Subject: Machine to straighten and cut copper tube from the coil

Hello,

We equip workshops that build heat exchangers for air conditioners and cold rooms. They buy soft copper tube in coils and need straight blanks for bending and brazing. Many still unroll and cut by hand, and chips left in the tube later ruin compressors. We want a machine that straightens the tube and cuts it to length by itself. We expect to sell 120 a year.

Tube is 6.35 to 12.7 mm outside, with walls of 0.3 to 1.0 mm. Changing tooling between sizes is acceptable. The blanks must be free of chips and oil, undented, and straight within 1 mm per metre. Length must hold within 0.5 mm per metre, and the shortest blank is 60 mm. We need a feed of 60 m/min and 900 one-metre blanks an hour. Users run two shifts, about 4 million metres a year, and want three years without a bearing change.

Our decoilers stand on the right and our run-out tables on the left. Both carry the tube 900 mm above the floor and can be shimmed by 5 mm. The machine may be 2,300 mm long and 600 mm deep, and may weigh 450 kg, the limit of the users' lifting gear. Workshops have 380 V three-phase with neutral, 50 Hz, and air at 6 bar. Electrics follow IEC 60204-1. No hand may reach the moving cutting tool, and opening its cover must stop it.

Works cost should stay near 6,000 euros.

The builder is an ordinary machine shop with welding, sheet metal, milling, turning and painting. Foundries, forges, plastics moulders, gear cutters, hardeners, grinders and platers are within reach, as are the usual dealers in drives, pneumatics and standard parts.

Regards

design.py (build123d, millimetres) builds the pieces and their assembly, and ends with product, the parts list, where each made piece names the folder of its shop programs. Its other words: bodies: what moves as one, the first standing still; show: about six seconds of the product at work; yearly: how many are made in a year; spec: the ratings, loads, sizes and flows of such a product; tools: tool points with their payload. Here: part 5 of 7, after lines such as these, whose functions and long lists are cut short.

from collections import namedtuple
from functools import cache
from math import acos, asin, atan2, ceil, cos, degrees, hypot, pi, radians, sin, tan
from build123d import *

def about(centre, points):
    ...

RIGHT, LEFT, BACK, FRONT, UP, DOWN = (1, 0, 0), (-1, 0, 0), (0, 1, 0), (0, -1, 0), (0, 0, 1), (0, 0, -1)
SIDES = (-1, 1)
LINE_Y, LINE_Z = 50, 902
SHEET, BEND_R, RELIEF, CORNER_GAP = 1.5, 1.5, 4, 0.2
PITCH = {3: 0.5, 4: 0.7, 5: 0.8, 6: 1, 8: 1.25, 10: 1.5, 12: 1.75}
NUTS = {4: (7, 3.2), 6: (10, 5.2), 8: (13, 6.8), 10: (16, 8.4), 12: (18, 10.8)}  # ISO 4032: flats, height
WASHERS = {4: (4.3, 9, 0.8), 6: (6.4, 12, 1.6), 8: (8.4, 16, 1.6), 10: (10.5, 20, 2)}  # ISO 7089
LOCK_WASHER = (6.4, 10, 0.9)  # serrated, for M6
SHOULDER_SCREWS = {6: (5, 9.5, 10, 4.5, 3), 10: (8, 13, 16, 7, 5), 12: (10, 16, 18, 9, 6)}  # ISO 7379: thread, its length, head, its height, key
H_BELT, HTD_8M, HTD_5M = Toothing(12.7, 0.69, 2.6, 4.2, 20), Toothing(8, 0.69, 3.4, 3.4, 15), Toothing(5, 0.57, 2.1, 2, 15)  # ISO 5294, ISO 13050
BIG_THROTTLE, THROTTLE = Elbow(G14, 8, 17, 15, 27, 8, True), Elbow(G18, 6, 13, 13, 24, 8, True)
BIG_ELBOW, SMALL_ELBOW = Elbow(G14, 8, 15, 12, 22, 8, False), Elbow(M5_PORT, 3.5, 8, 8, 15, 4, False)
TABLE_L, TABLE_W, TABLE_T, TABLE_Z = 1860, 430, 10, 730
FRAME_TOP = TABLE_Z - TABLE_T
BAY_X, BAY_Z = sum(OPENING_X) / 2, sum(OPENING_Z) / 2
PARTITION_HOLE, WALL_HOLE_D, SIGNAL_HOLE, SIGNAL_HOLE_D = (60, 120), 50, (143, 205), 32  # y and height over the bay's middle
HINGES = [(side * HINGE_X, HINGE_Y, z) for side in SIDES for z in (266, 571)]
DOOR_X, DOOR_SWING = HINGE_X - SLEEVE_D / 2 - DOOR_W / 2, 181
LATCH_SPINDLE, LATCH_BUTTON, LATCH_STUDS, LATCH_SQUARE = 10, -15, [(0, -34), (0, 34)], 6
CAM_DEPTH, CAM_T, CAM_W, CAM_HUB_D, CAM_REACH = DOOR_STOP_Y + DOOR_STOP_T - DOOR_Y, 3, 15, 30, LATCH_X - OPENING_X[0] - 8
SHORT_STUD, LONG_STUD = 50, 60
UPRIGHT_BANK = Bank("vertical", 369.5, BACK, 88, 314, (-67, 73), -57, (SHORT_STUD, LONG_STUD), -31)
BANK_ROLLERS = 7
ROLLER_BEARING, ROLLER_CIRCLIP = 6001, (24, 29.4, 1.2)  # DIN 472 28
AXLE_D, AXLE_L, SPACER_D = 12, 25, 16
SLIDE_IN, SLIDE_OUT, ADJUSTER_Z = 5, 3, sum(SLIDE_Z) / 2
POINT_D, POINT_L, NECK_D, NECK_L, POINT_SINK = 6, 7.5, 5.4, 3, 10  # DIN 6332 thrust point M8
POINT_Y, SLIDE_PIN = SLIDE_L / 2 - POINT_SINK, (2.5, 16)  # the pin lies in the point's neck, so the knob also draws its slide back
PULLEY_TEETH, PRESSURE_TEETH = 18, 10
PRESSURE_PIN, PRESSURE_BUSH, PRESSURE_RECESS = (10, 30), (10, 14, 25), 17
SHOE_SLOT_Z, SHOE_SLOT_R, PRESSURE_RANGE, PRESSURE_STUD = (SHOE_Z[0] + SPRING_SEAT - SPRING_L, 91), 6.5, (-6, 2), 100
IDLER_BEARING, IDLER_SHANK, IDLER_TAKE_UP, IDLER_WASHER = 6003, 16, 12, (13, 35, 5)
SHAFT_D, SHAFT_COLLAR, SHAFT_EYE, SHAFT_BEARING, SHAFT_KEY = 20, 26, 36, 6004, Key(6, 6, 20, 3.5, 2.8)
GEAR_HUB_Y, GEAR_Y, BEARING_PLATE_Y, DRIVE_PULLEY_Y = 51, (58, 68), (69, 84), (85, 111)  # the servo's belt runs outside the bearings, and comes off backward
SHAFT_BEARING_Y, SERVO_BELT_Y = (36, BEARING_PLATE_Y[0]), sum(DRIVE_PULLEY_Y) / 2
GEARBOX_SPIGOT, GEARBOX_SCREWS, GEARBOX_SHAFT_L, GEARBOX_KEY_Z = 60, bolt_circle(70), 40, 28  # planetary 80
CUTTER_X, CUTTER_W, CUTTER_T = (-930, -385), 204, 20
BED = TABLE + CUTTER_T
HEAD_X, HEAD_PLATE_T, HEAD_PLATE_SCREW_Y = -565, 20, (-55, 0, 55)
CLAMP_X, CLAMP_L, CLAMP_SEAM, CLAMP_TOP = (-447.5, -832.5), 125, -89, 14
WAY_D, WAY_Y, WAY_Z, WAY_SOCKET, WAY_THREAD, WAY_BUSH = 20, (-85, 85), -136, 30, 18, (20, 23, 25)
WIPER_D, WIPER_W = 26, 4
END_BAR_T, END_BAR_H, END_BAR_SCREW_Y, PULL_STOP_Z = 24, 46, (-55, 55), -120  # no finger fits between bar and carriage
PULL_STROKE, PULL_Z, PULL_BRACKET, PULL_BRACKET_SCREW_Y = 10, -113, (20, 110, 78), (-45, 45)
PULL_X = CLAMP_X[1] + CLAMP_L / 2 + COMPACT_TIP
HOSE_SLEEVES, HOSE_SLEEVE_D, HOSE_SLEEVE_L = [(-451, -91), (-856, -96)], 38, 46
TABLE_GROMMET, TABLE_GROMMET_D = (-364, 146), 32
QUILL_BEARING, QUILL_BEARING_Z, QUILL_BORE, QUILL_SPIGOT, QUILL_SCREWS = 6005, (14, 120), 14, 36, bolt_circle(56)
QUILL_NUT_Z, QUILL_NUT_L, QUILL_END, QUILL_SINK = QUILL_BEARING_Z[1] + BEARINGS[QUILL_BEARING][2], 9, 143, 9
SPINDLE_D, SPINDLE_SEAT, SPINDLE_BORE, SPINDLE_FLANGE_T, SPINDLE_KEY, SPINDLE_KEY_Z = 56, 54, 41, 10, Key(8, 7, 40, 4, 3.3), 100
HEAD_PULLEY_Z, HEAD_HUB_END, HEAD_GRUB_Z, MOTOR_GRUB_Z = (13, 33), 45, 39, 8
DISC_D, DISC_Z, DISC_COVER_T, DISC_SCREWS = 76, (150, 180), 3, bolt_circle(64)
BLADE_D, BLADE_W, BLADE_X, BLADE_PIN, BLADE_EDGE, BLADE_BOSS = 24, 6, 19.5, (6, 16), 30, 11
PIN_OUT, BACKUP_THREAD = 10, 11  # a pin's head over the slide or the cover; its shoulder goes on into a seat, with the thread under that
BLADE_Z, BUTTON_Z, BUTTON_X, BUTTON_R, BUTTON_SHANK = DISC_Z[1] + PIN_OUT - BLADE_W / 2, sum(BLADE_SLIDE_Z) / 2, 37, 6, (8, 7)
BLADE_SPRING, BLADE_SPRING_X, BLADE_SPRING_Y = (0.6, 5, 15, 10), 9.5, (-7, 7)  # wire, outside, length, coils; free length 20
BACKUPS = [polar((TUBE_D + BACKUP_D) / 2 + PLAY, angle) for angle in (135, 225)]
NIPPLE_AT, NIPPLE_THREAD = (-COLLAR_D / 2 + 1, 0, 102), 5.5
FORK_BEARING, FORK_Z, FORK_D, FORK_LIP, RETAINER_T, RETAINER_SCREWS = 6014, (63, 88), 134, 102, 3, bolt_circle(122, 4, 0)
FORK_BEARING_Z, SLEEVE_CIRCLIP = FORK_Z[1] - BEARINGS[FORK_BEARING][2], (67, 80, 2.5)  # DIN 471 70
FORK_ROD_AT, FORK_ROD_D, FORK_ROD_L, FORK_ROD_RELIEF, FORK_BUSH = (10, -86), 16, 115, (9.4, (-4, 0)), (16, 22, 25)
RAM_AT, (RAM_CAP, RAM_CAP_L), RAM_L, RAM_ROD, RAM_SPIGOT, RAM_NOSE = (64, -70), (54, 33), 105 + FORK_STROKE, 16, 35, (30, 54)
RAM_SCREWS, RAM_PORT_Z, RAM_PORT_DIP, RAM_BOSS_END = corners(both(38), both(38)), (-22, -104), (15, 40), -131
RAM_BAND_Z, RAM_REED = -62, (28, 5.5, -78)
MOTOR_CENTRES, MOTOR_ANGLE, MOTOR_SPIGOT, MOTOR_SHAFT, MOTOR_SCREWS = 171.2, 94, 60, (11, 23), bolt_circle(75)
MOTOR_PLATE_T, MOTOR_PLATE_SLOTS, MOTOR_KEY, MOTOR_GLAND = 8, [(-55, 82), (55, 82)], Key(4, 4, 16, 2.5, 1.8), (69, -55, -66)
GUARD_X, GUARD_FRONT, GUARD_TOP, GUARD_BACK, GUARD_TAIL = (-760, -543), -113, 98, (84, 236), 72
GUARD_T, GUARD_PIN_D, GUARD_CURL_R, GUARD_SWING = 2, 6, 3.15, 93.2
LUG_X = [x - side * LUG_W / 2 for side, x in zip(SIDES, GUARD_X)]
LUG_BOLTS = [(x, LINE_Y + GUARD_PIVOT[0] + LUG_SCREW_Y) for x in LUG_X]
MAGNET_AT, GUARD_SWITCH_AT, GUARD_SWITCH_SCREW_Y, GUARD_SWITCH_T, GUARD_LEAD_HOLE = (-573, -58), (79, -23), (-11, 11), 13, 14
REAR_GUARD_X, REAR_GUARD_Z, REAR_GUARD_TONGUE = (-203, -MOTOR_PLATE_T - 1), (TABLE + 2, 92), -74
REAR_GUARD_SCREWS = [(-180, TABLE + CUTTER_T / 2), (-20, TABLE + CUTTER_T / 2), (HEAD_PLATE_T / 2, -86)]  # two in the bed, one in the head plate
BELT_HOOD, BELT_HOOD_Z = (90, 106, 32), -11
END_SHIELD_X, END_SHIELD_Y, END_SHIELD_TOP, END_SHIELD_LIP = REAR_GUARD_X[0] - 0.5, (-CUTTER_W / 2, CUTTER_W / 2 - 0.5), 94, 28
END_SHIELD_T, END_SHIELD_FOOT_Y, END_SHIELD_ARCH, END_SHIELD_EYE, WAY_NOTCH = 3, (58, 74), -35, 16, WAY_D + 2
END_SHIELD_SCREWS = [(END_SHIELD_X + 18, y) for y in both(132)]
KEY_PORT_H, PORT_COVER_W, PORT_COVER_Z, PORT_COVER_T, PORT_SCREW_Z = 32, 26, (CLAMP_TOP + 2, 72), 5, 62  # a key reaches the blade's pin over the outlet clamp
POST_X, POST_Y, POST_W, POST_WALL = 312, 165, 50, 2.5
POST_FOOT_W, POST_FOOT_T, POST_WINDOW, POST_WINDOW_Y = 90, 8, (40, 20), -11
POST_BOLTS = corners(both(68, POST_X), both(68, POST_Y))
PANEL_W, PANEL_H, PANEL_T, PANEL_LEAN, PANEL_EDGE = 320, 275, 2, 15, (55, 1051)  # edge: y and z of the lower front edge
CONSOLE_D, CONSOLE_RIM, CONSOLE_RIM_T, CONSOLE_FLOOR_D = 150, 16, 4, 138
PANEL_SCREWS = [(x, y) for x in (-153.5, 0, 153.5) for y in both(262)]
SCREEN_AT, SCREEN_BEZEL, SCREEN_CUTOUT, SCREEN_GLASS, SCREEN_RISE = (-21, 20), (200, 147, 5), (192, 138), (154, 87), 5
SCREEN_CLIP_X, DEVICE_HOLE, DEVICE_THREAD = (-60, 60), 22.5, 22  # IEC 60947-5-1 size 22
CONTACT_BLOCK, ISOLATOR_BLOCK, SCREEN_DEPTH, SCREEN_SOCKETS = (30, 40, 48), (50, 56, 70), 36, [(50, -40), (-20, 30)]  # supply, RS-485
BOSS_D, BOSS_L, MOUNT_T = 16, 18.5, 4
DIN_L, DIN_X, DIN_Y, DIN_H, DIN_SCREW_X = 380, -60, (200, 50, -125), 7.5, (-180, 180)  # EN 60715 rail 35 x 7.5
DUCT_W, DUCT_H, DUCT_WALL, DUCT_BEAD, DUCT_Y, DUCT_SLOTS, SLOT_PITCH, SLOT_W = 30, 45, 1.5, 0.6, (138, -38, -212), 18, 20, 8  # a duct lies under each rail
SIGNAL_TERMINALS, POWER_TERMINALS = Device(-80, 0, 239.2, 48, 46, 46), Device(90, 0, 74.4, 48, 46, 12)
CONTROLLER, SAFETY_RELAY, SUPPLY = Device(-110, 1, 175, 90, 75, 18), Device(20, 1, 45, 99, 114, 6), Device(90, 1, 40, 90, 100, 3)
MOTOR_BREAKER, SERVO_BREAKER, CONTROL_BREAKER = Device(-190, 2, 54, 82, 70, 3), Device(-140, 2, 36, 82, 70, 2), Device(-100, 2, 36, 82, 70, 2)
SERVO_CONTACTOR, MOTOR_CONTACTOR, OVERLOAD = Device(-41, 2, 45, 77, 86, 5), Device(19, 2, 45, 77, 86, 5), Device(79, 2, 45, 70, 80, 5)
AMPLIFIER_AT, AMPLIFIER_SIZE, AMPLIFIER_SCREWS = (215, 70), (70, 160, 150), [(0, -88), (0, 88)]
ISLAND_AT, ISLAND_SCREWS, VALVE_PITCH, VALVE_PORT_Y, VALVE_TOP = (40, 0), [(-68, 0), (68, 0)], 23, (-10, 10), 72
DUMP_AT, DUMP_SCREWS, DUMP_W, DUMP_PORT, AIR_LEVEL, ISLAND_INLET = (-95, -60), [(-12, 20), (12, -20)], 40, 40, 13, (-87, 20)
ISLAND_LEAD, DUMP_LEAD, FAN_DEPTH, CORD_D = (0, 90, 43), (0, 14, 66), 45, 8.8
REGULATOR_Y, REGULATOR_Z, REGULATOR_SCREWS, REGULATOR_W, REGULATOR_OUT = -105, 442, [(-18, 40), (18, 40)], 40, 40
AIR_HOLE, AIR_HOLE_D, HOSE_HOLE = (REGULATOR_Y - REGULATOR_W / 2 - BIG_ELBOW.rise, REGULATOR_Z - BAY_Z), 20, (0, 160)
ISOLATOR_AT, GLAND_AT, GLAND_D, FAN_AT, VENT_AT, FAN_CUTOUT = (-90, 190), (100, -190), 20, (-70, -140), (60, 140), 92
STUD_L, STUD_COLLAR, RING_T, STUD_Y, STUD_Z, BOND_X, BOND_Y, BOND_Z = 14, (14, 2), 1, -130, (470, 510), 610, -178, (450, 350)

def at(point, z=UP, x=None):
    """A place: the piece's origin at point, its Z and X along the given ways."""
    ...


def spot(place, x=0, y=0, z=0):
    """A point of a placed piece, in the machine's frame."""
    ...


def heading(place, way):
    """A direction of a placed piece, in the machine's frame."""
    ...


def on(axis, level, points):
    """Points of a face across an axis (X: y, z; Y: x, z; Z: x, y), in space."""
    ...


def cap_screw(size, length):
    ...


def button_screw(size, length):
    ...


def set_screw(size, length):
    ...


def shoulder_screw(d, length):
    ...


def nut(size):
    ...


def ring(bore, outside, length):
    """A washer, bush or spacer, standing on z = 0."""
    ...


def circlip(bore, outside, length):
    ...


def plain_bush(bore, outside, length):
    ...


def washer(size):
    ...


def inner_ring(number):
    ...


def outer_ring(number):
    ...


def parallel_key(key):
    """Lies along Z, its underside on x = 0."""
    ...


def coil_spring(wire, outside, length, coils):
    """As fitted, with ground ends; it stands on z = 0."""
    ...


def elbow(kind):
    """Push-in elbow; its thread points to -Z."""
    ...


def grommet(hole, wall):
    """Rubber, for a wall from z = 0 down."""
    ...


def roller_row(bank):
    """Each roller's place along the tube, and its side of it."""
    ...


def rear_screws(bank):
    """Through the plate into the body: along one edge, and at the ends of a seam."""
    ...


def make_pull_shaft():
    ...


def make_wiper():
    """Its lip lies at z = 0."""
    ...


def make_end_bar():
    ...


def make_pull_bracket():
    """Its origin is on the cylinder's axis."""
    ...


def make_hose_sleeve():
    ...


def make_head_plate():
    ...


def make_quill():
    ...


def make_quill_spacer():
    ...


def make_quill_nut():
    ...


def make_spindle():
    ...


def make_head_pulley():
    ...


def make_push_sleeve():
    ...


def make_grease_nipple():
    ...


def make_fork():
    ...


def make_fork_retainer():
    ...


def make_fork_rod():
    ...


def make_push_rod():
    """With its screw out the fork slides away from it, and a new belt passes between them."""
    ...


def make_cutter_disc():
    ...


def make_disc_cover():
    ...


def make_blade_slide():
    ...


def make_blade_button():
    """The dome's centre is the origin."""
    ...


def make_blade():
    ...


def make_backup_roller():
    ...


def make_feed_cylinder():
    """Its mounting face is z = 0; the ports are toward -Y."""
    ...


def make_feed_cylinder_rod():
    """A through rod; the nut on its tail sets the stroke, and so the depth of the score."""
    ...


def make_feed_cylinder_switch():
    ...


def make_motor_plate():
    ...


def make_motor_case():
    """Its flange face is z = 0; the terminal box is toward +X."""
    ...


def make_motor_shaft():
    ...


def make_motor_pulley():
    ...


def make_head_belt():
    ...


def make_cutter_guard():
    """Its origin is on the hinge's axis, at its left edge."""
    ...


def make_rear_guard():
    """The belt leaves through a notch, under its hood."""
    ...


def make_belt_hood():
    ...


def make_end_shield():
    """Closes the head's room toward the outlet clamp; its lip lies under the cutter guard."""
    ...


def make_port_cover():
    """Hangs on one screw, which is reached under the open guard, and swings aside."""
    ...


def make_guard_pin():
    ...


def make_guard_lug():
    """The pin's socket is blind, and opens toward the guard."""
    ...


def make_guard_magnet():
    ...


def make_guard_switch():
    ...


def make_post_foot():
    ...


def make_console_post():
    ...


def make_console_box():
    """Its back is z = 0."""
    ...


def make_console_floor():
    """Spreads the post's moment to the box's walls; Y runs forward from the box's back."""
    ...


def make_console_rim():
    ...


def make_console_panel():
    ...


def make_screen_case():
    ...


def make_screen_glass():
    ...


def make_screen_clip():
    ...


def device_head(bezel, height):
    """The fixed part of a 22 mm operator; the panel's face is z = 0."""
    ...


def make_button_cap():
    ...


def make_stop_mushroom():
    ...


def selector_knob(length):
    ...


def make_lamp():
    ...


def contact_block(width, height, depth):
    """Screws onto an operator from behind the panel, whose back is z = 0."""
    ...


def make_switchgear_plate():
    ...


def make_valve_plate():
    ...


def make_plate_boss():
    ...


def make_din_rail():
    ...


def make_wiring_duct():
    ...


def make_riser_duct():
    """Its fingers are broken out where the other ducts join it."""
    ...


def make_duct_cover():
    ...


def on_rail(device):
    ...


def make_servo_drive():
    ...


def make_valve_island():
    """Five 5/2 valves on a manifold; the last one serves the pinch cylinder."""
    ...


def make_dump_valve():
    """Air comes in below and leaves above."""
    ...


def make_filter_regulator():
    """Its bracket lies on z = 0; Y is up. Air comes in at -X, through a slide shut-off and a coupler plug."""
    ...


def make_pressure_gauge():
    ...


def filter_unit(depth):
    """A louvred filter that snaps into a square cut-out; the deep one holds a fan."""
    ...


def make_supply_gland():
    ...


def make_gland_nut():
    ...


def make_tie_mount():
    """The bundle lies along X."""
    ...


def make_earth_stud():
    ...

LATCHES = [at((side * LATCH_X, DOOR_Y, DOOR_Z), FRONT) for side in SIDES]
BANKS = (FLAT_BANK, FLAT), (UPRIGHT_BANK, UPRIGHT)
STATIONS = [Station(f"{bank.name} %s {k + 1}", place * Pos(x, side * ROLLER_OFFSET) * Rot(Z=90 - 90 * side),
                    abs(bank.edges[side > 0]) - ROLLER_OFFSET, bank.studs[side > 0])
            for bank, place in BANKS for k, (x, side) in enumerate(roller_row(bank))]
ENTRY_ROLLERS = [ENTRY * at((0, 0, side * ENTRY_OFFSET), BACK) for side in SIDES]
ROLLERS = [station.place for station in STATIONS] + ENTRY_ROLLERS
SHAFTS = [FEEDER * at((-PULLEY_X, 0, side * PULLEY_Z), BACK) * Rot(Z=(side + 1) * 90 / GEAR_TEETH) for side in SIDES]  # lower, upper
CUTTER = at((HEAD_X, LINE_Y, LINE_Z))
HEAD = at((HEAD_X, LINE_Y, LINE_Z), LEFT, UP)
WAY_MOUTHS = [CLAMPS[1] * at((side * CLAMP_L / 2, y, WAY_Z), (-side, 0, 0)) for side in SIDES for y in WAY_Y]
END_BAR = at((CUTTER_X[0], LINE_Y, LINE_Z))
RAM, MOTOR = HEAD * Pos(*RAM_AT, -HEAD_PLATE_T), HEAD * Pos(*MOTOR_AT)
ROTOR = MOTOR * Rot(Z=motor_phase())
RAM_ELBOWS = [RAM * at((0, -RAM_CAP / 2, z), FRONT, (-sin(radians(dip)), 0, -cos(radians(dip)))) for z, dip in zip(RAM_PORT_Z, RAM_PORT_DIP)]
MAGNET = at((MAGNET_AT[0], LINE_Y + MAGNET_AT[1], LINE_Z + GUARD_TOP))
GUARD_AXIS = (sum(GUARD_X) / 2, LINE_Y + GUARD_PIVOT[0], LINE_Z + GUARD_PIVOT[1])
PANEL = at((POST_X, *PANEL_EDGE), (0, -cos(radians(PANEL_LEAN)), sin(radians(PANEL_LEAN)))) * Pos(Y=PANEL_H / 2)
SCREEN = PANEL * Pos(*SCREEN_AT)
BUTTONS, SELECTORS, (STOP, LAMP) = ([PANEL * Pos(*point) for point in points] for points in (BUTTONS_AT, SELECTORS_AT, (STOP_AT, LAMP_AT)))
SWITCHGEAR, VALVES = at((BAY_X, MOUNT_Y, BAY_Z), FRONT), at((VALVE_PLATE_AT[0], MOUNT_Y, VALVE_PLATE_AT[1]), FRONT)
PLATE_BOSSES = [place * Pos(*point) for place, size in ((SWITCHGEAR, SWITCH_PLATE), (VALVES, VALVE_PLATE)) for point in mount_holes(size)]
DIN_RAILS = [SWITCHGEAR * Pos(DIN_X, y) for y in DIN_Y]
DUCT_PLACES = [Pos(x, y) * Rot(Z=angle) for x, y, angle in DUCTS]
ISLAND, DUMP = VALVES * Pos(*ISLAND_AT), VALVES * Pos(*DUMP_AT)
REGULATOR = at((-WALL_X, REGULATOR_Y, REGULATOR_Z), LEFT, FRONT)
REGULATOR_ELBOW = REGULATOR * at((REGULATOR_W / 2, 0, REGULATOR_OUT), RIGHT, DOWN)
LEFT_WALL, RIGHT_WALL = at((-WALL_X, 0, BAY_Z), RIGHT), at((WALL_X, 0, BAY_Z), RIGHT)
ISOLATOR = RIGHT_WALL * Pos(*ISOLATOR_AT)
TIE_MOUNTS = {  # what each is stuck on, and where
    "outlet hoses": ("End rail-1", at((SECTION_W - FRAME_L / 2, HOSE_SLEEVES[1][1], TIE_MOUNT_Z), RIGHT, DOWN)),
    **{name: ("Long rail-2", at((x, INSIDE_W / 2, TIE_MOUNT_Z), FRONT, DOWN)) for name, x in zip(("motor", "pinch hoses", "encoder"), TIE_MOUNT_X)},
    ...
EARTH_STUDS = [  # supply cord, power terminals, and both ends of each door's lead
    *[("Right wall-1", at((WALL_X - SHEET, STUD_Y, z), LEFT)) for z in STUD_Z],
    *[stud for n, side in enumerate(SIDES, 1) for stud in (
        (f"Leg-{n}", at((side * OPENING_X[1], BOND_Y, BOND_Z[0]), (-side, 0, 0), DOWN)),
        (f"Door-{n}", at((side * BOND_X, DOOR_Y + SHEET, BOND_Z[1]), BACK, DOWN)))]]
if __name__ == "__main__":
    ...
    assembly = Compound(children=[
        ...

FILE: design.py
        *[END_BAR * at((END_BAR_T, y, WAY_Z), RIGHT) * make_pull_shaft() for y in WAY_Y],  # Pull shaft
        *[place * Pos(Z=WIPER_W) * plain_bush(*WAY_BUSH) for place in WAY_MOUTHS],  # Pull bush
        *[place * make_wiper() for place in WAY_MOUTHS],  # Wiper
        END_BAR * make_end_bar(),  # End bar-1
        *[END_BAR * at((9, y, WAY_Z), LEFT) * cap_screw(8, 25) for y in WAY_Y],  # Shaft end screw
        *[END_BAR * Pos(END_BAR_T / 2, y, BED + END_BAR_H) * cap_screw(8, 60) for y in END_BAR_SCREW_Y],  # End bar screw
        at((CLAMP_X[1] - CLAMP_L / 2 - PULL_STROKE - 35, LINE_Y, LINE_Z + PULL_STOP_Z), LEFT) * cap_screw(8, 35),  # Pull stop-1
        END_BAR * at((0, 0, PULL_STOP_Z), LEFT) * nut(8),  # Pull stop nut-1
        at((PULL_X, LINE_Y, LINE_Z + PULL_Z)) * make_pull_bracket(),  # Pull bracket-1
        *[at((PULL_X + PULL_BRACKET[0] / 2, LINE_Y + y, LINE_Z + BED + PULL_BRACKET[2])) * cap_screw(8, 90) for y in PULL_BRACKET_SCREW_Y],  # Pull bracket screw
        *[at(point) * make_hose_sleeve() for point in on("Z", FRAME_TOP, HOSE_SLEEVES)],  # Hose sleeve
        at((*TABLE_GROMMET, TABLE_Z)) * grommet(TABLE_GROMMET_D, TABLE_T),  # Table grommet-1
        HEAD * make_head_plate(),  # Head plate-1
        HEAD * make_quill(),  # Quill-1
        *[HEAD * at(point, DOWN) * cap_screw(6, 20) for point in on("Z", QUILL_SINK - HEAD_PLATE_T, QUILL_SCREWS)],  # Quill screw
        *[HEAD * Pos(Z=z) * inner_ring(QUILL_BEARING) for z in QUILL_BEARING_Z],  # Spindle bearing inner
        *[HEAD * Pos(Z=z) * outer_ring(QUILL_BEARING) for z in QUILL_BEARING_Z],  # Spindle bearing outer
        HEAD * at((0, 0, QUILL_BEARING_Z[1]), DOWN) * make_quill_spacer(),  # Quill spacer-1
        HEAD * Pos(Z=QUILL_NUT_Z) * make_quill_nut(),  # Quill nut-1
        HEAD * make_spindle(),  # Spindle-1
        HEAD * Pos(SPINDLE_D / 2 - SPINDLE_KEY.depth, 0, SPINDLE_KEY_Z) * parallel_key(SPINDLE_KEY),  # Spindle key-1
        HEAD * make_head_pulley(),  # Head pulley-1
        *[HEAD * Rot(Z=angle) * at((SPINDLE_SEAT / 2 + 10, 0, HEAD_GRUB_Z), RIGHT) * set_screw(6, 10) for angle in (0, 90)],  # Head set screw
        HEAD * make_push_sleeve(),  # Push sleeve-1
        HEAD * at(NIPPLE_AT, LEFT) * make_grease_nipple(),  # Grease nipple-1
        HEAD * Pos(Z=FORK_BEARING_Z) * inner_ring(FORK_BEARING),  # Push bearing inner-1
        HEAD * Pos(Z=FORK_BEARING_Z) * outer_ring(FORK_BEARING),  # Push bearing outer-1
        HEAD * at((0, 0, FORK_BEARING_Z), DOWN) * circlip(*SLEEVE_CIRCLIP),  # Sleeve circlip-1
        HEAD * make_fork(),  # Fork-1
        HEAD * Pos(Z=FORK_Z[1]) * make_fork_retainer(),  # Fork retainer-1
        *[HEAD * at(point) * cap_screw(5, 12) for point in on("Z", FORK_Z[1] + RETAINER_T, RETAINER_SCREWS)],  # Retainer screw
        HEAD * Pos(*FORK_ROD_AT) * make_fork_rod(),  # Fork rod-1
        HEAD * Pos(*FORK_ROD_AT, FORK_Z[0]) * plain_bush(*FORK_BUSH),  # Fork bush-1
        HEAD * Pos(*RAM_AT) * make_push_rod(),  # Push rod-1
        HEAD * Pos(*RAM_AT, FORK_Z[1]) * cap_screw(8, 35),  # Push rod screw-1
        HEAD * make_cutter_disc(),  # Cutter disc-1
        HEAD * Pos(Z=DISC_Z[1]) * make_disc_cover(),  # Disc cover-1
        *[HEAD * at(point) * cap_screw(5, 40) for point in on("Z", DISC_Z[1] + DISC_COVER_T, DISC_SCREWS)],  # Disc screw
        HEAD * make_blade_slide(),  # Blade slide-1
        HEAD * at((BUTTON_X, 0, BUTTON_Z), RIGHT) * make_blade_button(),  # Blade button-1
        *[HEAD * at((BLADE_SPRING_X, y, BUTTON_Z), RIGHT) * coil_spring(*BLADE_SPRING) for y in BLADE_SPRING_Y],  # Blade spring
        HEAD * Pos(BLADE_X, 0, BLADE_Z) * make_blade(),  # Blade-1
        HEAD * Pos(BLADE_X, 0, DISC_Z[1] + PIN_OUT) * shoulder_screw(*BLADE_PIN),  # Tool pin-1
        *[HEAD * at(point) * shoulder_screw(*BLADE_PIN) for point in on("Z", DISC_Z[1] + DISC_COVER_T + PIN_OUT, BACKUPS)],  # Tool pin
        *[HEAD * at(point) * make_backup_roller() for point in on("Z", DISC_Z[1] + DISC_COVER_T, BACKUPS)],  # Backup roller
        RAM * make_feed_cylinder(),  # Feed cylinder-1
        RAM * make_feed_cylinder_rod(),  # Feed cylinder rod-1
        RAM * Pos(Z=RAM_BAND_Z) * make_feed_cylinder_switch(),  # Feed cylinder switch-1
        *[RAM * at(point) * cap_screw(6, 30) for point in on("Z", HEAD_PLATE_T, RAM_SCREWS)],  # Feed cylinder screw
        *[place * elbow(BIG_THROTTLE) for place in RAM_ELBOWS],  # Feed speed controller
        HEAD * make_motor_plate(),  # Motor plate-1
        *[HEAD * at(point) * washer(8) for point in on("Z", MOTOR_PLATE_T, MOTOR_PLATE_SLOTS)],  # Motor plate washer
        *[HEAD * at(point) * cap_screw(8, 25) for point in on("Z", MOTOR_PLATE_T + WASHERS[8][2], MOTOR_PLATE_SLOTS)],  # Motor plate screw
        MOTOR * make_motor_case(),  # Motor case-1
        ROTOR * make_motor_shaft(),  # Motor shaft-1
        *[MOTOR * at(point) * cap_screw(5, 14) for point in on("Z", MOTOR_PLATE_T, MOTOR_SCREWS)],  # Motor screw
        ROTOR * make_motor_pulley(),  # Motor pulley-1
        ROTOR * at((0, MOTOR_SHAFT[0] / 2 + 8, MOTOR_GRUB_Z), BACK) * set_screw(4, 8),  # Motor set screw-1
        HEAD * Pos(Z=sum(HEAD_PULLEY_Z) / 2) * make_head_belt(),  # Head belt-1
        CUTTER * make_rear_guard(),  # Rear guard-1
        CUTTER * at((REAR_GUARD_X[1] - BELT_HOOD[2], CUTTER_W / 2 + GUARD_T, BELT_HOOD_Z), RIGHT, UP) * make_belt_hood(),  # Belt hood-1
        *[CUTTER * at(point, BACK) * button_screw(5, 10) for point in on("Y", CUTTER_W / 2 + GUARD_T, REAR_GUARD_SCREWS)],  # Rear guard screw
        CUTTER * make_end_shield(),  # End shield-1
        *[CUTTER * at(point) * button_screw(5, 10) for point in on("Z", BED + END_SHIELD_T, END_SHIELD_SCREWS)],  # End shield screw
        CUTTER * make_port_cover(),  # Port cover-1
        CUTTER * at((END_SHIELD_X + END_SHIELD_T, 0, PORT_SCREW_Z), RIGHT) * button_screw(5, 8),  # Port cover screw-1
        at((GUARD_X[0], *GUARD_AXIS[1:])) * make_cutter_guard(),  # Cutter guard-1
        at(GUARD_AXIS, RIGHT) * make_guard_pin(),  # Guard pin-1
        *[at((x, *GUARD_AXIS[1:]), (0, 0, side), (side, 0, 0)) * make_guard_lug() for side, x in zip(SIDES, LUG_X)],  # Guard lug
        *[at(point, DOWN) * cap_screw(5, 20) for point in on("Z", FRAME_TOP, LUG_BOLTS)],  # Guard lug screw
        MAGNET * Pos(Z=-GUARD_T) * make_guard_magnet(),  # Guard magnet-1
        MAGNET * washer(6),  # Magnet washer-1
        MAGNET * Pos(Z=WASHERS[6][2]) * cap_screw(6, 10),  # Magnet screw-1
        HEAD * Pos(*GUARD_SWITCH_AT) * make_guard_switch(),  # Guard switch-1
        *[HEAD * Pos(*GUARD_SWITCH_AT) * Pos(0, y, GUARD_SWITCH_T) * cap_screw(4, 20) for y in GUARD_SWITCH_SCREW_Y],  # Guard switch screw
        at((POST_X, POST_Y, TABLE_Z)) * make_post_foot(),  # Post foot-1
        *[at(point) * cap_screw(8, 16) for point in on("Z", TABLE_Z + POST_FOOT_T, POST_BOLTS)],  # Post bolt
        at((POST_X, POST_Y, TABLE_Z + POST_FOOT_T)) * make_console_post(),  # Console post-1
        PANEL * Pos(Z=-CONSOLE_D) * make_console_box(),  # Console box-1
        PANEL * at((0, SHEET - PANEL_H / 2, -CONSOLE_D), FRONT) * make_console_floor(),  # Console floor-1
        PANEL * Pos(Z=-PANEL_T - CONSOLE_RIM_T) * make_console_rim(),  # Console rim-1
        PANEL * make_console_panel(),  # Console panel-1
        *[PANEL * Pos(*point) * button_screw(4, 6) for point in PANEL_SCREWS],  # Panel screw
        SCREEN * make_screen_case(),  # Screen case-1
        SCREEN * Pos(0, SCREEN_RISE, SCREEN_BEZEL[2] - 2.5) * make_screen_glass(),  # Screen glass-1
        *[SCREEN * Rot(Z=angle) * Pos(x, SCREEN_CUTOUT[1] / 2) * make_screen_clip() for angle in (0, 180) for x in SCREEN_CLIP_X],  # Screen clip
        *[place * device_head(29, 11) for place in BUTTONS],  # Button head
        BUTTONS[0] * make_button_cap(),  # Reset button-1
        BUTTONS[1] * make_button_cap(),  # Start button-1
        SELECTORS[0] * device_head(29, 9),  # Jog head-1
        SELECTORS[0] * selector_knob(25),  # Jog knob-1
        SELECTORS[1] * device_head(29, 9),  # Selector head-1
        SELECTORS[1] * Rot(Z=45) * selector_knob(25),  # Selector knob-1
        STOP * device_head(30, 14),  # Stop head-1
        STOP * make_stop_mushroom(),  # Stop mushroom-1
        LAMP * make_lamp(),  # Power lamp-1
        *[place * Pos(Z=-PANEL_T) * contact_block(*CONTACT_BLOCK) for place in BUTTONS + SELECTORS],  # Contact block
        STOP * Pos(Z=-PANEL_T) * contact_block(*CONTACT_BLOCK),  # Stop block-1
        LAMP * Pos(Z=-PANEL_T) * contact_block(*CONTACT_BLOCK),  # Lamp holder-1
        *[place * at((0, 0, -MOUNT_T), DOWN) * make_plate_boss() for place in PLATE_BOSSES],  # Plate boss
        *[place * cap_screw(6, 12) for place in PLATE_BOSSES],  # Plate screw
        SWITCHGEAR * make_switchgear_plate(),  # Switchgear plate-1
        *[place * make_din_rail() for place in DIN_RAILS],  # Mounting rail
        *[place * Pos(x, 0, 1) * button_screw(4, 6) for place in DIN_RAILS for x in DIN_SCREW_X],  # Rail screw
        *[SWITCHGEAR * place * make_wiring_duct() for place in DUCT_PLACES[:-1]],  # Wiring duct
        SWITCHGEAR * DUCT_PLACES[-1] * make_riser_duct(),  # Riser duct-1
        *[SWITCHGEAR * place * Pos(Z=DUCT_H) * make_duct_cover() for place in DUCT_PLACES],  # Duct cover
        *[SWITCHGEAR * place * Pos(x, 0, DUCT_WALL) * button_screw(4, 6) for place in DUCT_PLACES for x in DIN_SCREW_X],  # Rail screw
        on_rail(MOTOR_BREAKER),  # Motor breaker-1
        *[on_rail(device) for device in (SERVO_BREAKER, CONTROL_BREAKER)],  # Two-pole breaker
        *[on_rail(device) for device in (SERVO_CONTACTOR, MOTOR_CONTACTOR)],  # Contactor
        on_rail(OVERLOAD),  # Overload relay-1
        on_rail(SUPPLY),  # Power supply-1
        on_rail(CONTROLLER),  # Controller-1
        on_rail(SAFETY_RELAY),  # Safety relay-1
        on_rail(POWER_TERMINALS),  # Terminal strip-1
        on_rail(SIGNAL_TERMINALS),  # Signal strip-1
        SWITCHGEAR * Pos(*AMPLIFIER_AT) * make_servo_drive(),  # Servo drive-1
        *[SWITCHGEAR * at(point) * cap_screw(4, 8) for point in on("Z", 3, about(AMPLIFIER_AT, AMPLIFIER_SCREWS))],  # Drive screw
        VALVES * make_valve_plate(),  # Valve plate-1
        ISLAND * make_valve_island(),  # Valve island-1
        DUMP * make_dump_valve(),  # Dump valve-1
        *[place * at(point) * cap_screw(4, 30) for place, points in ((ISLAND, ISLAND_SCREWS), (DUMP, DUMP_SCREWS))
          for point in on("Z", 2 * AIR_LEVEL, points)],  # Valve screw
        REGULATOR * make_filter_regulator(),  # Filter regulator-1
        REGULATOR * Pos(Z=REGULATOR_OUT + REGULATOR_W / 2) * make_pressure_gauge(),  # Pressure gauge-1
        *[REGULATOR * at(point, DOWN) * cap_screw(5, 8) for point in on("Z", -SHEET, REGULATOR_SCREWS)],  # Regulator screw
        REGULATOR_ELBOW * elbow(BIG_ELBOW),  # Regulator elbow-1
        LEFT_WALL * at((*AIR_HOLE, 0), DOWN) * grommet(AIR_HOLE_D, SHEET),  # Air grommet-1
        LEFT_WALL * at((*HOSE_HOLE, 0), DOWN) * grommet(WALL_HOLE_D, SHEET),  # Wall grommet-1
        at((-SHEET / 2, 0, BAY_Z), RIGHT) * at((*PARTITION_HOLE, 0), DOWN) * grommet(WALL_HOLE_D, SHEET),  # Wall grommet-2
        at((-SHEET / 2, 0, BAY_Z), RIGHT) * at((*SIGNAL_HOLE, 0), DOWN) * grommet(SIGNAL_HOLE_D, SHEET),  # Signal grommet-1
        ISOLATOR * device_head(60, 9),  # Isolator head-1
        ISOLATOR * selector_knob(50),  # Isolator handle-1
        ISOLATOR * Pos(Z=-SHEET) * contact_block(*ISOLATOR_BLOCK),  # Isolator switch-1
        RIGHT_WALL * Pos(*FAN_AT) * filter_unit(FAN_DEPTH),  # Filter fan-1
        RIGHT_WALL * Pos(*VENT_AT) * filter_unit(10),  # Outlet filter-1
        RIGHT_WALL * Pos(*GLAND_AT) * make_supply_gland(),  # Supply gland-1
        RIGHT_WALL * at((*GLAND_AT, -SHEET), DOWN) * make_gland_nut(),  # Gland nut-1
        *[place * make_tie_mount() for _, place in TIE_MOUNTS.values()],  # Tie mount
        *[place * make_earth_stud() for _, place in EARTH_STUDS],  # Earth stud
        *[place * Pos(Z=STUD_COLLAR[1] + RING_T) * ring(*LOCK_WASHER) for _, place in EARTH_STUDS],  # Earth washer
        *[place * Pos(Z=STUD_COLLAR[1] + RING_T + LOCK_WASHER[2]) * nut(6) for _, place in EARTH_STUDS],  # Earth nut
    ])


# ---------------------------------------------------------------- Words of the product list

def made(material, finish, **more):
    return {"material": material, "finish": finish, **more}


def bought(name, finish=None, **more):
    return {"bought": name, **({"finish": finish} if finish else {}), **more}


def thread(male, d, start, end, pitch=None):
    return {"male": male, "d": d, "pitch": pitch or PITCH[d], "from": list(start), "to": list(end)}


def tapped(points, way, d, depth, pitch=None):
    return [thread(False, d, point, Vector(point) + Vector(way) * depth, pitch) for point in points]


def screw(size, length, finish="blackened steel"):
    return bought(f"ISO4762 M{size}x{length}", finish)


def axle_screw(d, length, finish="blackened steel"):
    size, thread_length = SHOULDER_SCREWS[d][:2]
    return bought(f"shoulder screw ISO 7379 {d} x {length} M{size}", finish, material="alloy steel 42CrMo4",
                  threads=[thread(True, size, (0, 0, -length), (0, 0, -length - thread_length))])


def knob(name, size, length, pointed=False):
    """The grip and the stud of one bought knob."""
    sold_as = f"star knob with steel stud M{size} x {length}" + ", thrust point DIN 6332" * pointed
    return {f"{name} knob": bought(sold_as, "black plastic", grams=15),
            f"{name} stud": bought(sold_as, "zinc steel", material=C45, threads=[thread(True, size, (0, 0, 0), (0, 0, POINT_L * pointed - length))])}


def fitting(name, kind, finish):
    return bought(name, finish, grams=round(kind.hose ** 2 / 3.5), threads=[thread(True, kind.port[0], (0, 0, 0), (0, 0, -kind.thread), kind.port[1])])


def bearing(name, number, finish="steel"):
    return {f"{name} inner": bought(f"BEARING {number}"), f"{name} outer": bought(f"BEARING {number}", finish)}


def rings(name, number=1):
    return [f"{name} inner-{number}", f"{name} outer-{number}"]


def each(piece, count, lot=1):
    """Names of copies: the first count of a piece, or a later lot of as many."""
    return [f"{piece}-{count * (lot - 1) + k + 1}" for k in range(count)]


def tie_mount(name):
    return f"Tie mount-{list(TIE_MOUNTS).index(name) + 1}"


def put(copies, way=None, travel=40, **more):
    step = {"put": [copies] if isinstance(copies, str) else copies, **more}
    return {**step, "from": list(way), "travel": travel} if way else step


def moves(*legs):
    """A way in of several straight moves, each a direction and a length, from the place outward."""
    return [[c * length for c in way] for way, length in legs]


def unit(name, steps, way=None, travel=60, **more):
    """Built aside, then fitted."""
    return [{"group": name, "steps": steps}, put(f"@{name}", way, travel, **more)]


def joint(name, kind, point, axis, base="frame", **more):
    """A joint that moves the body of the same name."""
    return {"name": name, "type": kind, "on": base, "moves": name, "at": list(point), "axis": list(axis), **more}


def adjuster(name, point, way, size, travel, bare, locked):
    """The joints of a knob that screws in along way, and of its lock nut, which is first run back on the bare length of the stud."""
    pitch, knob_name, nut_name = PITCH[size], name % "knob", name % "lock nut"
    out, home, back = (360 * mm / pitch for mm in (*travel, NUTS[size][1] - bare))
    return [joint(knob_name, "screw", point, way, pitch=pitch, range=[out, home], after={nut_name: -home}, holds_by=locked),
            joint(nut_name, "screw", point, way, knob_name, pitch=pitch, range=[back, 0], holds_by=locked)]


S235, DC01, C45, CRMO = "mild steel S235", "steel DC01", "steel C45", "alloy steel 42CrMo4"
BEARING_STEEL, CASE_STEEL, SHAFT_STEEL = "bearing steel 100Cr6", "case-hardening steel 16MnCr5", "hardened shaft steel"
ALUMINIUM, GALVANISED = "aluminium 6061-T6", "galvanised steel DX51D"
BLUE, WHITE, RED, BLACK = "#1263c4 paint", "#d2d2d0 paint", "#c81e32 paint", "blackened steel"

# ---------------------------------------------------------------- Base and doors

LATCH = "push-button cabinet latch 25 x 82"
base = {
    "pieces": {
        **{name: made(S235, BLUE) for name in ("Leg", "Foot", "Long rail", "End rail", "Sill", "Centre post", "Cross rail",
                                               "Table gusset", "Foot gusset", "Table", "Door stop", "Long ledge", "Short ledge", "Hinge leaf", "Hinge pin")},
        **{name: made(DC01, BLUE) for name in ("Left wall", "Right wall", "Partition", "Back wall", "Floor panel")},
        "Door": made(DC01, WHITE), "Hinge sleeve": made(S235, WHITE), "Latch cam": made(S235, "zinc steel"),
        "Latch body": bought(LATCH, "grey paint", material="zinc", grams=90,
                             threads=[thread(True, 4, (x, y, 0), (x, y, -9)) for x, y in LATCH_STUDS]),
        "Latch handle": bought(LATCH, "chrome", material="zinc", grams=35, threads=tapped([(0, 0, -CAM_DEPTH - CAM_T)], UP, 4, 12)),
        "Latch button": bought(LATCH, "red plastic", grams=2),
        "Cam washer": bought("ISO7089 M4"), "Cam screw": screw(4, 8), "Latch nut": bought("ISO4032 M4"),
        "Door seal": bought("self-adhesive EPDM foam strip 10 x 8", "black rubber", material="EPDM foam"),
    },
    "bodies": {
        **{f"{hand} door": [f"Door-{n}", f"Latch body-{n}", f"Latch button-{n}", *each("Hinge sleeve", 2, n), *each("Latch nut", 2, n),
                            *[f"Earth {piece}-{2 * n + 2}" for piece in ("stud", "washer", "nut")]]
           for n, hand in ((1, "left"), (2, "right"))},
        **{f"{hand} latch": [f"Latch handle-{n}", f"Latch cam-{n}", f"Cam washer-{n}", f"Cam screw-{n}"] for n, hand in ((1, "left"), (2, "right"))},
    },
    "joins": [[a, b, "weld"] for a, b in [  # MIG; the sheets and the table are stitched
        *[(f"{piece}-{n}", f"Leg-{n}") for piece in ("Foot", "Table gusset", "Foot gusset") for n in (1, 2, 3, 4)],
        *[(f"{piece}-{n}", other) for piece, others in (("Sill", "Leg"), ("Long rail", "Leg"), ("Sill", "Foot gusset"), ("Long rail", "Table gusset"),
                                                        ("Leg", "Hinge leaf"), ("Door", "Hinge sleeve"))
          for n in (1, 2) for other in each(others, 2, n)],
        *zip(each("Hinge leaf", 4), each("Hinge pin", 4)),
        *[(f"Centre post-{n}", f"{piece}-{n}") for piece in ("Sill", "Long rail") for n in (1, 2)],
        *[(a, b) for a in each("End rail", 2) + ["Table-1"] + each("Cross rail", 3, 2) for b in each("Long rail", 2)],
        *[("Table-1", b) for b in each("End rail", 2)],
        *[(a, b) for a in ("Cross rail-1", "Left wall-1") for b in ("Leg-1", "Leg-3")],
        *[(a, b) for a in ("Cross rail-3", "Right wall-1") for b in ("Leg-2", "Leg-4")],
        *[(a, b) for a in ["Cross rail-2"] + each("Floor panel", 2) for b in each("Sill", 2)],
        *[("Partition-1", b) for b in each("Centre post", 2)],
        *[(f"Back wall-{n}", b) for n in (1, 2) for b in ("Centre post-2", f"Leg-{n + 2}", "Sill-2", "Long rail-2")],
        *[(a, "Centre post-1") for a in each("Door stop", 2)], *zip(each("Short ledge", 2), each("Leg", 2)),
        *zip(each("Long ledge", 4), 2 * ["Sill-1", "Long rail-1"])]]
    + [[f"Door seal-{n}", b, "glue"] for n in (1, 2) for b in (f"Door stop-{n}", f"Short ledge-{n}", *each("Long ledge", 2, n))],
    "joints": [
        joint("left door", "hinge", HINGES[0], DOWN, range=[0, DOOR_SWING], after={"left latch": 90}, lifts_off=True, holds_by="hand"),
        joint("right door", "hinge", HINGES[2], UP, range=[0, DOOR_SWING], after={"right latch": 90}, lifts_off=True, holds_by="hand"),
        joint("left latch", "hinge", spot(LATCHES[0], 0, LATCH_SPINDLE), BACK, "left door", range=[0, 90], holds_by=["Latch body-1", "Latch handle-1"]),
        joint("right latch", "hinge", spot(LATCHES[1], 0, LATCH_SPINDLE), FRONT, "right door", range=[0, 90], holds_by=["Latch body-2", "Latch handle-2"]),
    ],
    "stops": [{"joint": "left door", "at": 0, "between": ["Door-1", "Door seal-1"]},
              {"joint": "right door", "at": 0, "between": ["Door-2", "Door seal-2"]}],
    "order": [
        put("Sill-1"), put("Leg-1", LEFT), put("Leg-2", RIGHT), put(each("Cross rail", 3), BACK),
        put("Sill-2", BACK), put(["Leg-3", "Leg-4"], BACK), put(each("Foot", 4), DOWN), put(each("Centre post", 2), UP),
        put(each("Long rail", 2), UP), put(each("End rail", 2), UP, 80), put(each("Cross rail", 3, 2), UP, 80),
        put(each("Table gusset", 2) + each("Foot gusset", 2), FRONT), put(each("Table gusset", 2, 2) + each("Foot gusset", 2, 2), BACK),
        put(each("Floor panel", 2), DOWN, 60), put("Partition-1", LEFT), put("Left wall-1", LEFT), put("Right wall-1", RIGHT),
        put(each("Back wall", 2), BACK), put(each("Door stop", 2), FRONT), put(each("Long ledge", 4), FRONT), put(each("Short ledge", 2), FRONT),
        put(each("Hinge leaf", 4), FRONT), put(each("Hinge pin", 4), FRONT),
        put(each("Earth stud", 2), path=moves((LEFT, 80), (FRONT, 150))), put("Earth stud-3", RIGHT), put("Earth stud-5", LEFT),
        put(each("Plate boss", 8), FRONT), *unit("table", [put("Table-1"), put(each("Servo hanger", 2), DOWN)], UP, 250),
    ],
}
doors = {"order": [step for n in (1, 2) for step in [
    put(f"Door seal-{n}", FRONT),
    {"group": f"door {n}", "steps": [
        put(f"Door-{n}"), put(each("Hinge sleeve", 2, n), FRONT), put(f"Earth stud-{2 * n + 2}", BACK),
        put([f"Latch body-{n}", f"Latch handle-{n}", f"Latch button-{n}"], FRONT), put(each("Latch nut", 2, n), BACK),
        put(f"Latch cam-{n}", BACK), put(f"Cam washer-{n}", BACK), put(f"Cam screw-{n}", BACK),
        put(f"Earth washer-{2 * n + 2}", BACK), put(f"Earth nut-{2 * n + 2}", BACK)]},
    put(f"@door {n}", UP, 25, turn={"at": HINGES[2 * n - 2], "axis": [0, 0, 2 * n - 3], "angle": 90})]]}

# ---------------------------------------------------------------- Straightener banks

NUMBERED = list(enumerate(STATIONS, 1))

KNOBS = {n: [f"{'Short' if s.stud == SHORT_STUD else 'Long'} {part}-{sum(t.stud == s.stud for t in STATIONS[:n])}" for part in ("knob", "stud")]
         for n, s in NUMBERED}
REAR_SCREWS = each("Rear screw", sum(len(rear_screws(bank)) for bank, _ in BANKS))
KNOB_SEATS = ["Horizontal body-1"] * BANK_ROLLERS + ["Vertical body-1" if side > 0 else "Vertical bar-1" for _, side in roller_row(UPRIGHT_BANK)]


def roller_steps(n, spacer):
    out = heading(ROLLERS[n - 1], DOWN)
    behind = heading(ROLLERS[n - 1], UP)
    return unit(f"roller {n}", [put(f"Roller-{n}"), put(rings("Roller bearing", n), behind), put(f"Roller circlip-{n}", behind),
                                put(f"Roller axle-{n}", out, 60), put(spacer, behind)], out)


def bank_steps(body, plate, screws, lot):
    stations = NUMBERED[BANK_ROLLERS * (lot - 1):BANK_ROLLERS * lot]
    behind, out = (heading(stations[0][1].place, way) for way in (UP, DOWN))
    steps = [*body, put(each("Roller slide", BANK_ROLLERS, lot), behind)]
    for n, s in stations:
        steps += unit(f"knob {n}", [put(KNOBS[n]), put(f"Lock nut-{n}", heading(s.place, FRONT), 60)], heading(s.place, BACK))
    steps += [put(each("Slide pin", BANK_ROLLERS, lot), behind), put(plate, behind), put(screws, behind), put(each("Body screw", 4, lot), out)]
    for n, _ in stations:
        steps += roller_steps(n, f"Roller spacer-{n}")
    return steps


def roller_body(n):
    return [f"Roller-{n}", f"Roller bearing outer-{n}", f"Roller circlip-{n}"]


banks = {
    "pieces": {
        **{name: made(C45, BLACK) for name in ("Horizontal body", "Vertical body", "Vertical bar", "Roller slide", "Roller spacer",
                                               "Entry spacer", "Entry post", "Entry guide")},
        **{name: made(S235, BLACK) for name in ("Horizontal plate", "Vertical plate", "Bank leg", "Bank foot")},
        "Bank link": made(S235, BLACK), "Link screw": screw(8, 25), "Rear screw": screw(8, 20),
        "Roller": made(BEARING_STEEL, "steel"), "Guide bush": made(BEARING_STEEL, "steel"),
        **bearing("Roller bearing", ROLLER_BEARING),
        "Roller circlip": bought("circlip DIN 472 28 x 1.2", BLACK, material="spring steel", flexible=True),
        "Roller axle": axle_screw(AXLE_D, AXLE_L), "Slide pin": bought("ISO2338 2.5x16"),
        **knob("Short", 8, SHORT_STUD, True), **knob("Long", 8, LONG_STUD, True), "Lock nut": bought("ISO4032 M8"),
        "Body screw": screw(8, 25), "Bank leg screw": screw(6, 20), "Bank foot screw": screw(8, 25), "End foot screw": screw(8, 22),
        "Bank foot washer": bought("ISO7089 M8"), "Plate lug screw": screw(8, 35), "Entry post screw": screw(6, 50),
        "Entry guide screw": screw(6, 25), "Entry bush screw": bought("ISO4026 M6x16", BLACK),
    },
    "bodies": {
        **{s.name % "slide": [f"{piece}-{n}" for piece in ("Roller slide", "Slide pin", "Roller axle", "Roller spacer", "Roller bearing inner")]
           for n, s in NUMBERED},
        **{s.name % "roller": roller_body(n) for n, s in NUMBERED},
        **{s.name % "knob": KNOBS[n] for n, s in NUMBERED}, **{s.name % "lock nut": [f"Lock nut-{n}"] for n, s in NUMBERED},
        **{f"entry roller {k}": roller_body(len(STATIONS) + k) for k in (1, 2)},
    },
    "joins": [*[[f"Roller bearing outer-{n + 1}", f"Roller-{n + 1}", "press"] for n in range(len(ROLLERS))],
              *[[f"Roller circlip-{n + 1}", f"Roller-{n + 1}", "snap"] for n in range(len(ROLLERS))],
              *[[f"Slide pin-{n}", f"Roller slide-{n}", "press"] for n, _ in NUMBERED],
              *[[f"Bank leg-{n}", f"Bank foot-{n}", "weld"] for n in (1, 2)]],
    "joints": [
        *[entry for n, s in NUMBERED for entry in adjuster(
            s.name, spot(s.place, 0, s.edge, ADJUSTER_Z), heading(s.place, FRONT), 8, (-SLIDE_OUT, SLIDE_IN), POINT_Y + s.stud - s.edge,
            [f"Lock nut-{n}", KNOB_SEATS[n - 1]])],
        *[joint(s.name % "slide", "slide", spot(s.place, 0, 0, ADJUSTER_Z), heading(s.place, FRONT), range=[-SLIDE_OUT, SLIDE_IN]) for s in STATIONS],
        *[joint(s.name % "roller", "hinge", spot(s.place), heading(s.place, UP), s.name % "slide") for s in STATIONS],
        *[joint(f"entry roller {k}", "hinge", spot(place), BACK) for k, place in enumerate(ENTRY_ROLLERS, 1)],
    ],
    # The knob's point pushes its slide in, and draws it back by the pin.
    "followers": [{"joint": s.name % "slide", "between": [f"Slide pin-{n}", KNOBS[n][1]], "pushed": True} for n, s in NUMBERED],
    "order": [
        {"group": "bank stand", "steps": [
            put("Horizontal plate-1"), put("Entry guide-1", UP), put(each("Entry guide screw", 2), DOWN),
            put("Guide bush-1", RIGHT), put("Entry bush screw-1", UP),
            *[step for n in (1, 2) for step in unit(f"bank leg {n}", [put(f"Bank foot-{n}"), put(f"Bank leg-{n}", UP)], DOWN)],
            put(each("Bank leg screw", 4), UP), put("Entry post-1", RIGHT), put(each("Entry post screw", 2), RIGHT, 60),
            *[step for k in (1, 2) for step in roller_steps(len(STATIONS) + k, f"Entry spacer-{k}")]]},
        *unit("horizontal bank", bank_steps([put("Horizontal body-1")], "@bank stand", REAR_SCREWS[:3], 1), UP),
        put(each("Bank foot washer", 4), UP), put(each("Bank foot screw", 2) + each("End foot screw", 2), UP),
        *unit("vertical bank", bank_steps([put("Vertical body-1"), put("Vertical bar-1", UP)], "Vertical plate-1", REAR_SCREWS[3:], 2), UP, 250),
        put("Plate lug screw-1", LEFT, 36),
        put("Bank link-1", BACK), put(each("Link screw", 4), BACK),
    ],
}

# ---------------------------------------------------------------- Belt feeder

FEED_SHAFTS = {1: "Drive shaft-1", 2: "Upper shaft-1"}


def shaft_body(n):
    return [FEED_SHAFTS[n], *each("Pulley flange", 2, n), *[f"Shaft bearing inner-{k}" for k in (n, n + 2)],
            *[f"{piece}-{n}" for piece in ("Drive pulley", "Drive cap", "Lock washer", "Cap screw", "Pulley spacer", "Shaft key", "Feed gear", "Gear key")]]


def shaft_steps(n):
    """The bearing is pressed into the plate first; a sleeve through the plate's eye backs its inner ring while the shaft goes in."""
    return [put(rings("Shaft bearing", n), BACK),
            *unit(f"drive shaft {n}", [put(FEED_SHAFTS[n]), put(f"Gear key-{n}", heading(SHAFTS[n - 1], RIGHT)), put(f"Feed gear-{n}", BACK, 70)], BACK, 100)]


def pulley_steps(n):
    front, back = each("Pulley flange", 2, n)
    return [put(f"Pulley spacer-{n}", FRONT, 70), put(f"Shaft key-{n}", heading(SHAFTS[n - 1], RIGHT), 15),
            *unit(f"drive pulley {n}", [put(f"Drive pulley-{n}"), put(front, FRONT), put(back, BACK)], FRONT),
            put(f"Drive cap-{n}", FRONT), put(f"Lock washer-{n}", FRONT), put(f"Cap screw-{n}", FRONT),
            *unit(f"idler {n}", [put(f"Idler-{n}"), put(rings("Idler bearing", 2 * n), BACK), put(f"Idler axle-{n}", BACK, 60),
                                 put(f"Idler spacer-{n}", FRONT), put(rings("Idler bearing", 2 * n - 1), FRONT),
                                 put(f"Idler cap-{n}", FRONT), put(f"Lock washer-{n + 2}", FRONT), put(f"Cap screw-{n + 2}", FRONT)], FRONT),
            put(f"Idler washer-{n}", BACK), put(f"Idler nut-{n}", BACK), put(f"Draw screw-{n}", RIGHT, 70)]


SERVO_UNIT = "AC servo motor 220 V 750 W 3000 rpm with planetary gearbox 80, 10:1"
FEED_SPEED = round(1000 / (PULLEY_TEETH * H_BELT.pitch) * 360)  # degrees a second at 60 m/min
THROUGH_THE_DOOR = (DOWN, 150), (LEFT, 60), (FRONT, 450)
feeder = {
    "pieces": {
        **{name: made(S235, BLACK) for name in ("Feeder plate", "Feeder foot", "Feeder cleat", "Bearing plate", "Gear pillar", "Servo plate")},
        **{name: made(C45, BLACK) for name in ("Lower carrier", "Upper carrier", "Carrier shoe", "Pulley spacer", "Idler axle", "Idler spacer")},
        **{name: made(ALUMINIUM, "aluminium") for name in ("Pressure roller", "Drive pulley", "Pulley flange", "Idler")},
        **{name: made(C45, "steel") for name in ("Drive shaft", "Upper shaft", "Feed gear")}, "Drive cap": made(C45, "zinc steel"), "Idler cap": made(C45, "zinc steel"),
        "Servo hanger": made(S235, BLUE), "Gap strip": made(DC01, BLACK), **{name: made(DC01, RED) for name in ("Gear cover", "Servo hood", "Servo shield")},
        **bearing("Shaft bearing", SHAFT_BEARING), **bearing("Idler bearing", IDLER_BEARING, BLACK),
        "Feed belt": bought("timing belt 320 H, 32 wide, with grooved rubber back", "black rubber", material="rubber NR", grams=260),
        "Servo belt": bought("timing belt HTD 720-8M-20", "black rubber", material="rubber CR", grams=85),
        "Servo pulley": bought("timing pulley HTD 24-8M-20, bore 20 keyed", "steel", material=C45,
                               threads=tapped([(0, SHAFT_D / 2, SERVO_BELT_Y - DRIVE_PULLEY_Y[0])], BACK, 6, 16)),
        "Servo case": bought(SERVO_UNIT, "black paint", grams=5000, threads=tapped(on("Z", 0, GEARBOX_SCREWS), DOWN, 6, 12)),
        "Servo shaft": bought(SERVO_UNIT, "steel", material=CRMO),
        "Shaft key": bought("parallel key DIN 6885 A 6 x 6 x 20", "steel", material=C45),
        "Gear key": bought("parallel key DIN 6885 A 6 x 6 x 14", "steel", material=C45),
        "Pressure bush": bought("sintered bronze bush 10 x 14 x 25", "bronze", material="sintered bronze"),
        "Pressure pin": axle_screw(*PRESSURE_PIN), **knob("Pressure", 10, PRESSURE_STUD), "Pressure lock nut": bought("ISO4032 M10"),
        "Carrier spring": bought("compression spring 1.2 x 10 x 38, 8 coils", "steel", material="spring steel"),
        "Feeder foot screw": screw(8, 20), "Feeder washer": bought("ISO7089 M10"),
        "Feeder bolt": screw(10, 30, "zinc steel"), "Cleat screw": screw(8, 30), "Cleat bolt": screw(8, 50), "Carrier screw": screw(10, 25),
        "Lock washer": bought("serrated safety washer M6", BLACK, material="spring steel"),
        "Shoe screw": screw(6, 45), "Cap screw": screw(6, 16), "Pillar screw": screw(8, 40), "Draw screw": screw(8, 60),
        "Idler washer": bought("thick washer DIN 6340 13 x 35 x 5", BLACK, material=C45),
        "Idler nut": bought("ISO4032 M12"), "Pulley set screw": bought("ISO4026 M6x12"),
        "Gearbox screw": screw(6, 18), "Servo plate washer": bought("ISO7089 M8"), "Servo plate screw": screw(8, 20),
        **{name: bought("ISO7380 M5x10") for name in ("Cover screw", "Shield screw", "Gap strip screw")}, "Hood screw": bought("ISO7380 M4x8"),
    },
    "bodies": {
        "feed": shaft_body(1) + ["Servo pulley-1", "Shaft key-3", "Pulley set screw-1"], "upper feed": shaft_body(2),
        "servo": ["Servo shaft-1", "Servo pulley-2", "Shaft key-4", "Pulley set screw-2"],
        **{f"idler {n}": [f"Idler-{n}", *each("Idler bearing outer", 2, n)] for n in (1, 2)},
        "belt pressure": ["Upper carrier-1", "Carrier shoe-1", *each("Shoe screw", 2), *each("Pressure pin", 4, 2)],
        "pressure knob": ["Pressure knob-1", "Pressure stud-1"], "pressure lock nut": ["Pressure lock nut-1"],
        **{f"pressure roller {n}": [f"Pressure roller-{n}", f"Pressure bush-{n}"] for n in range(1, 9)},
    },
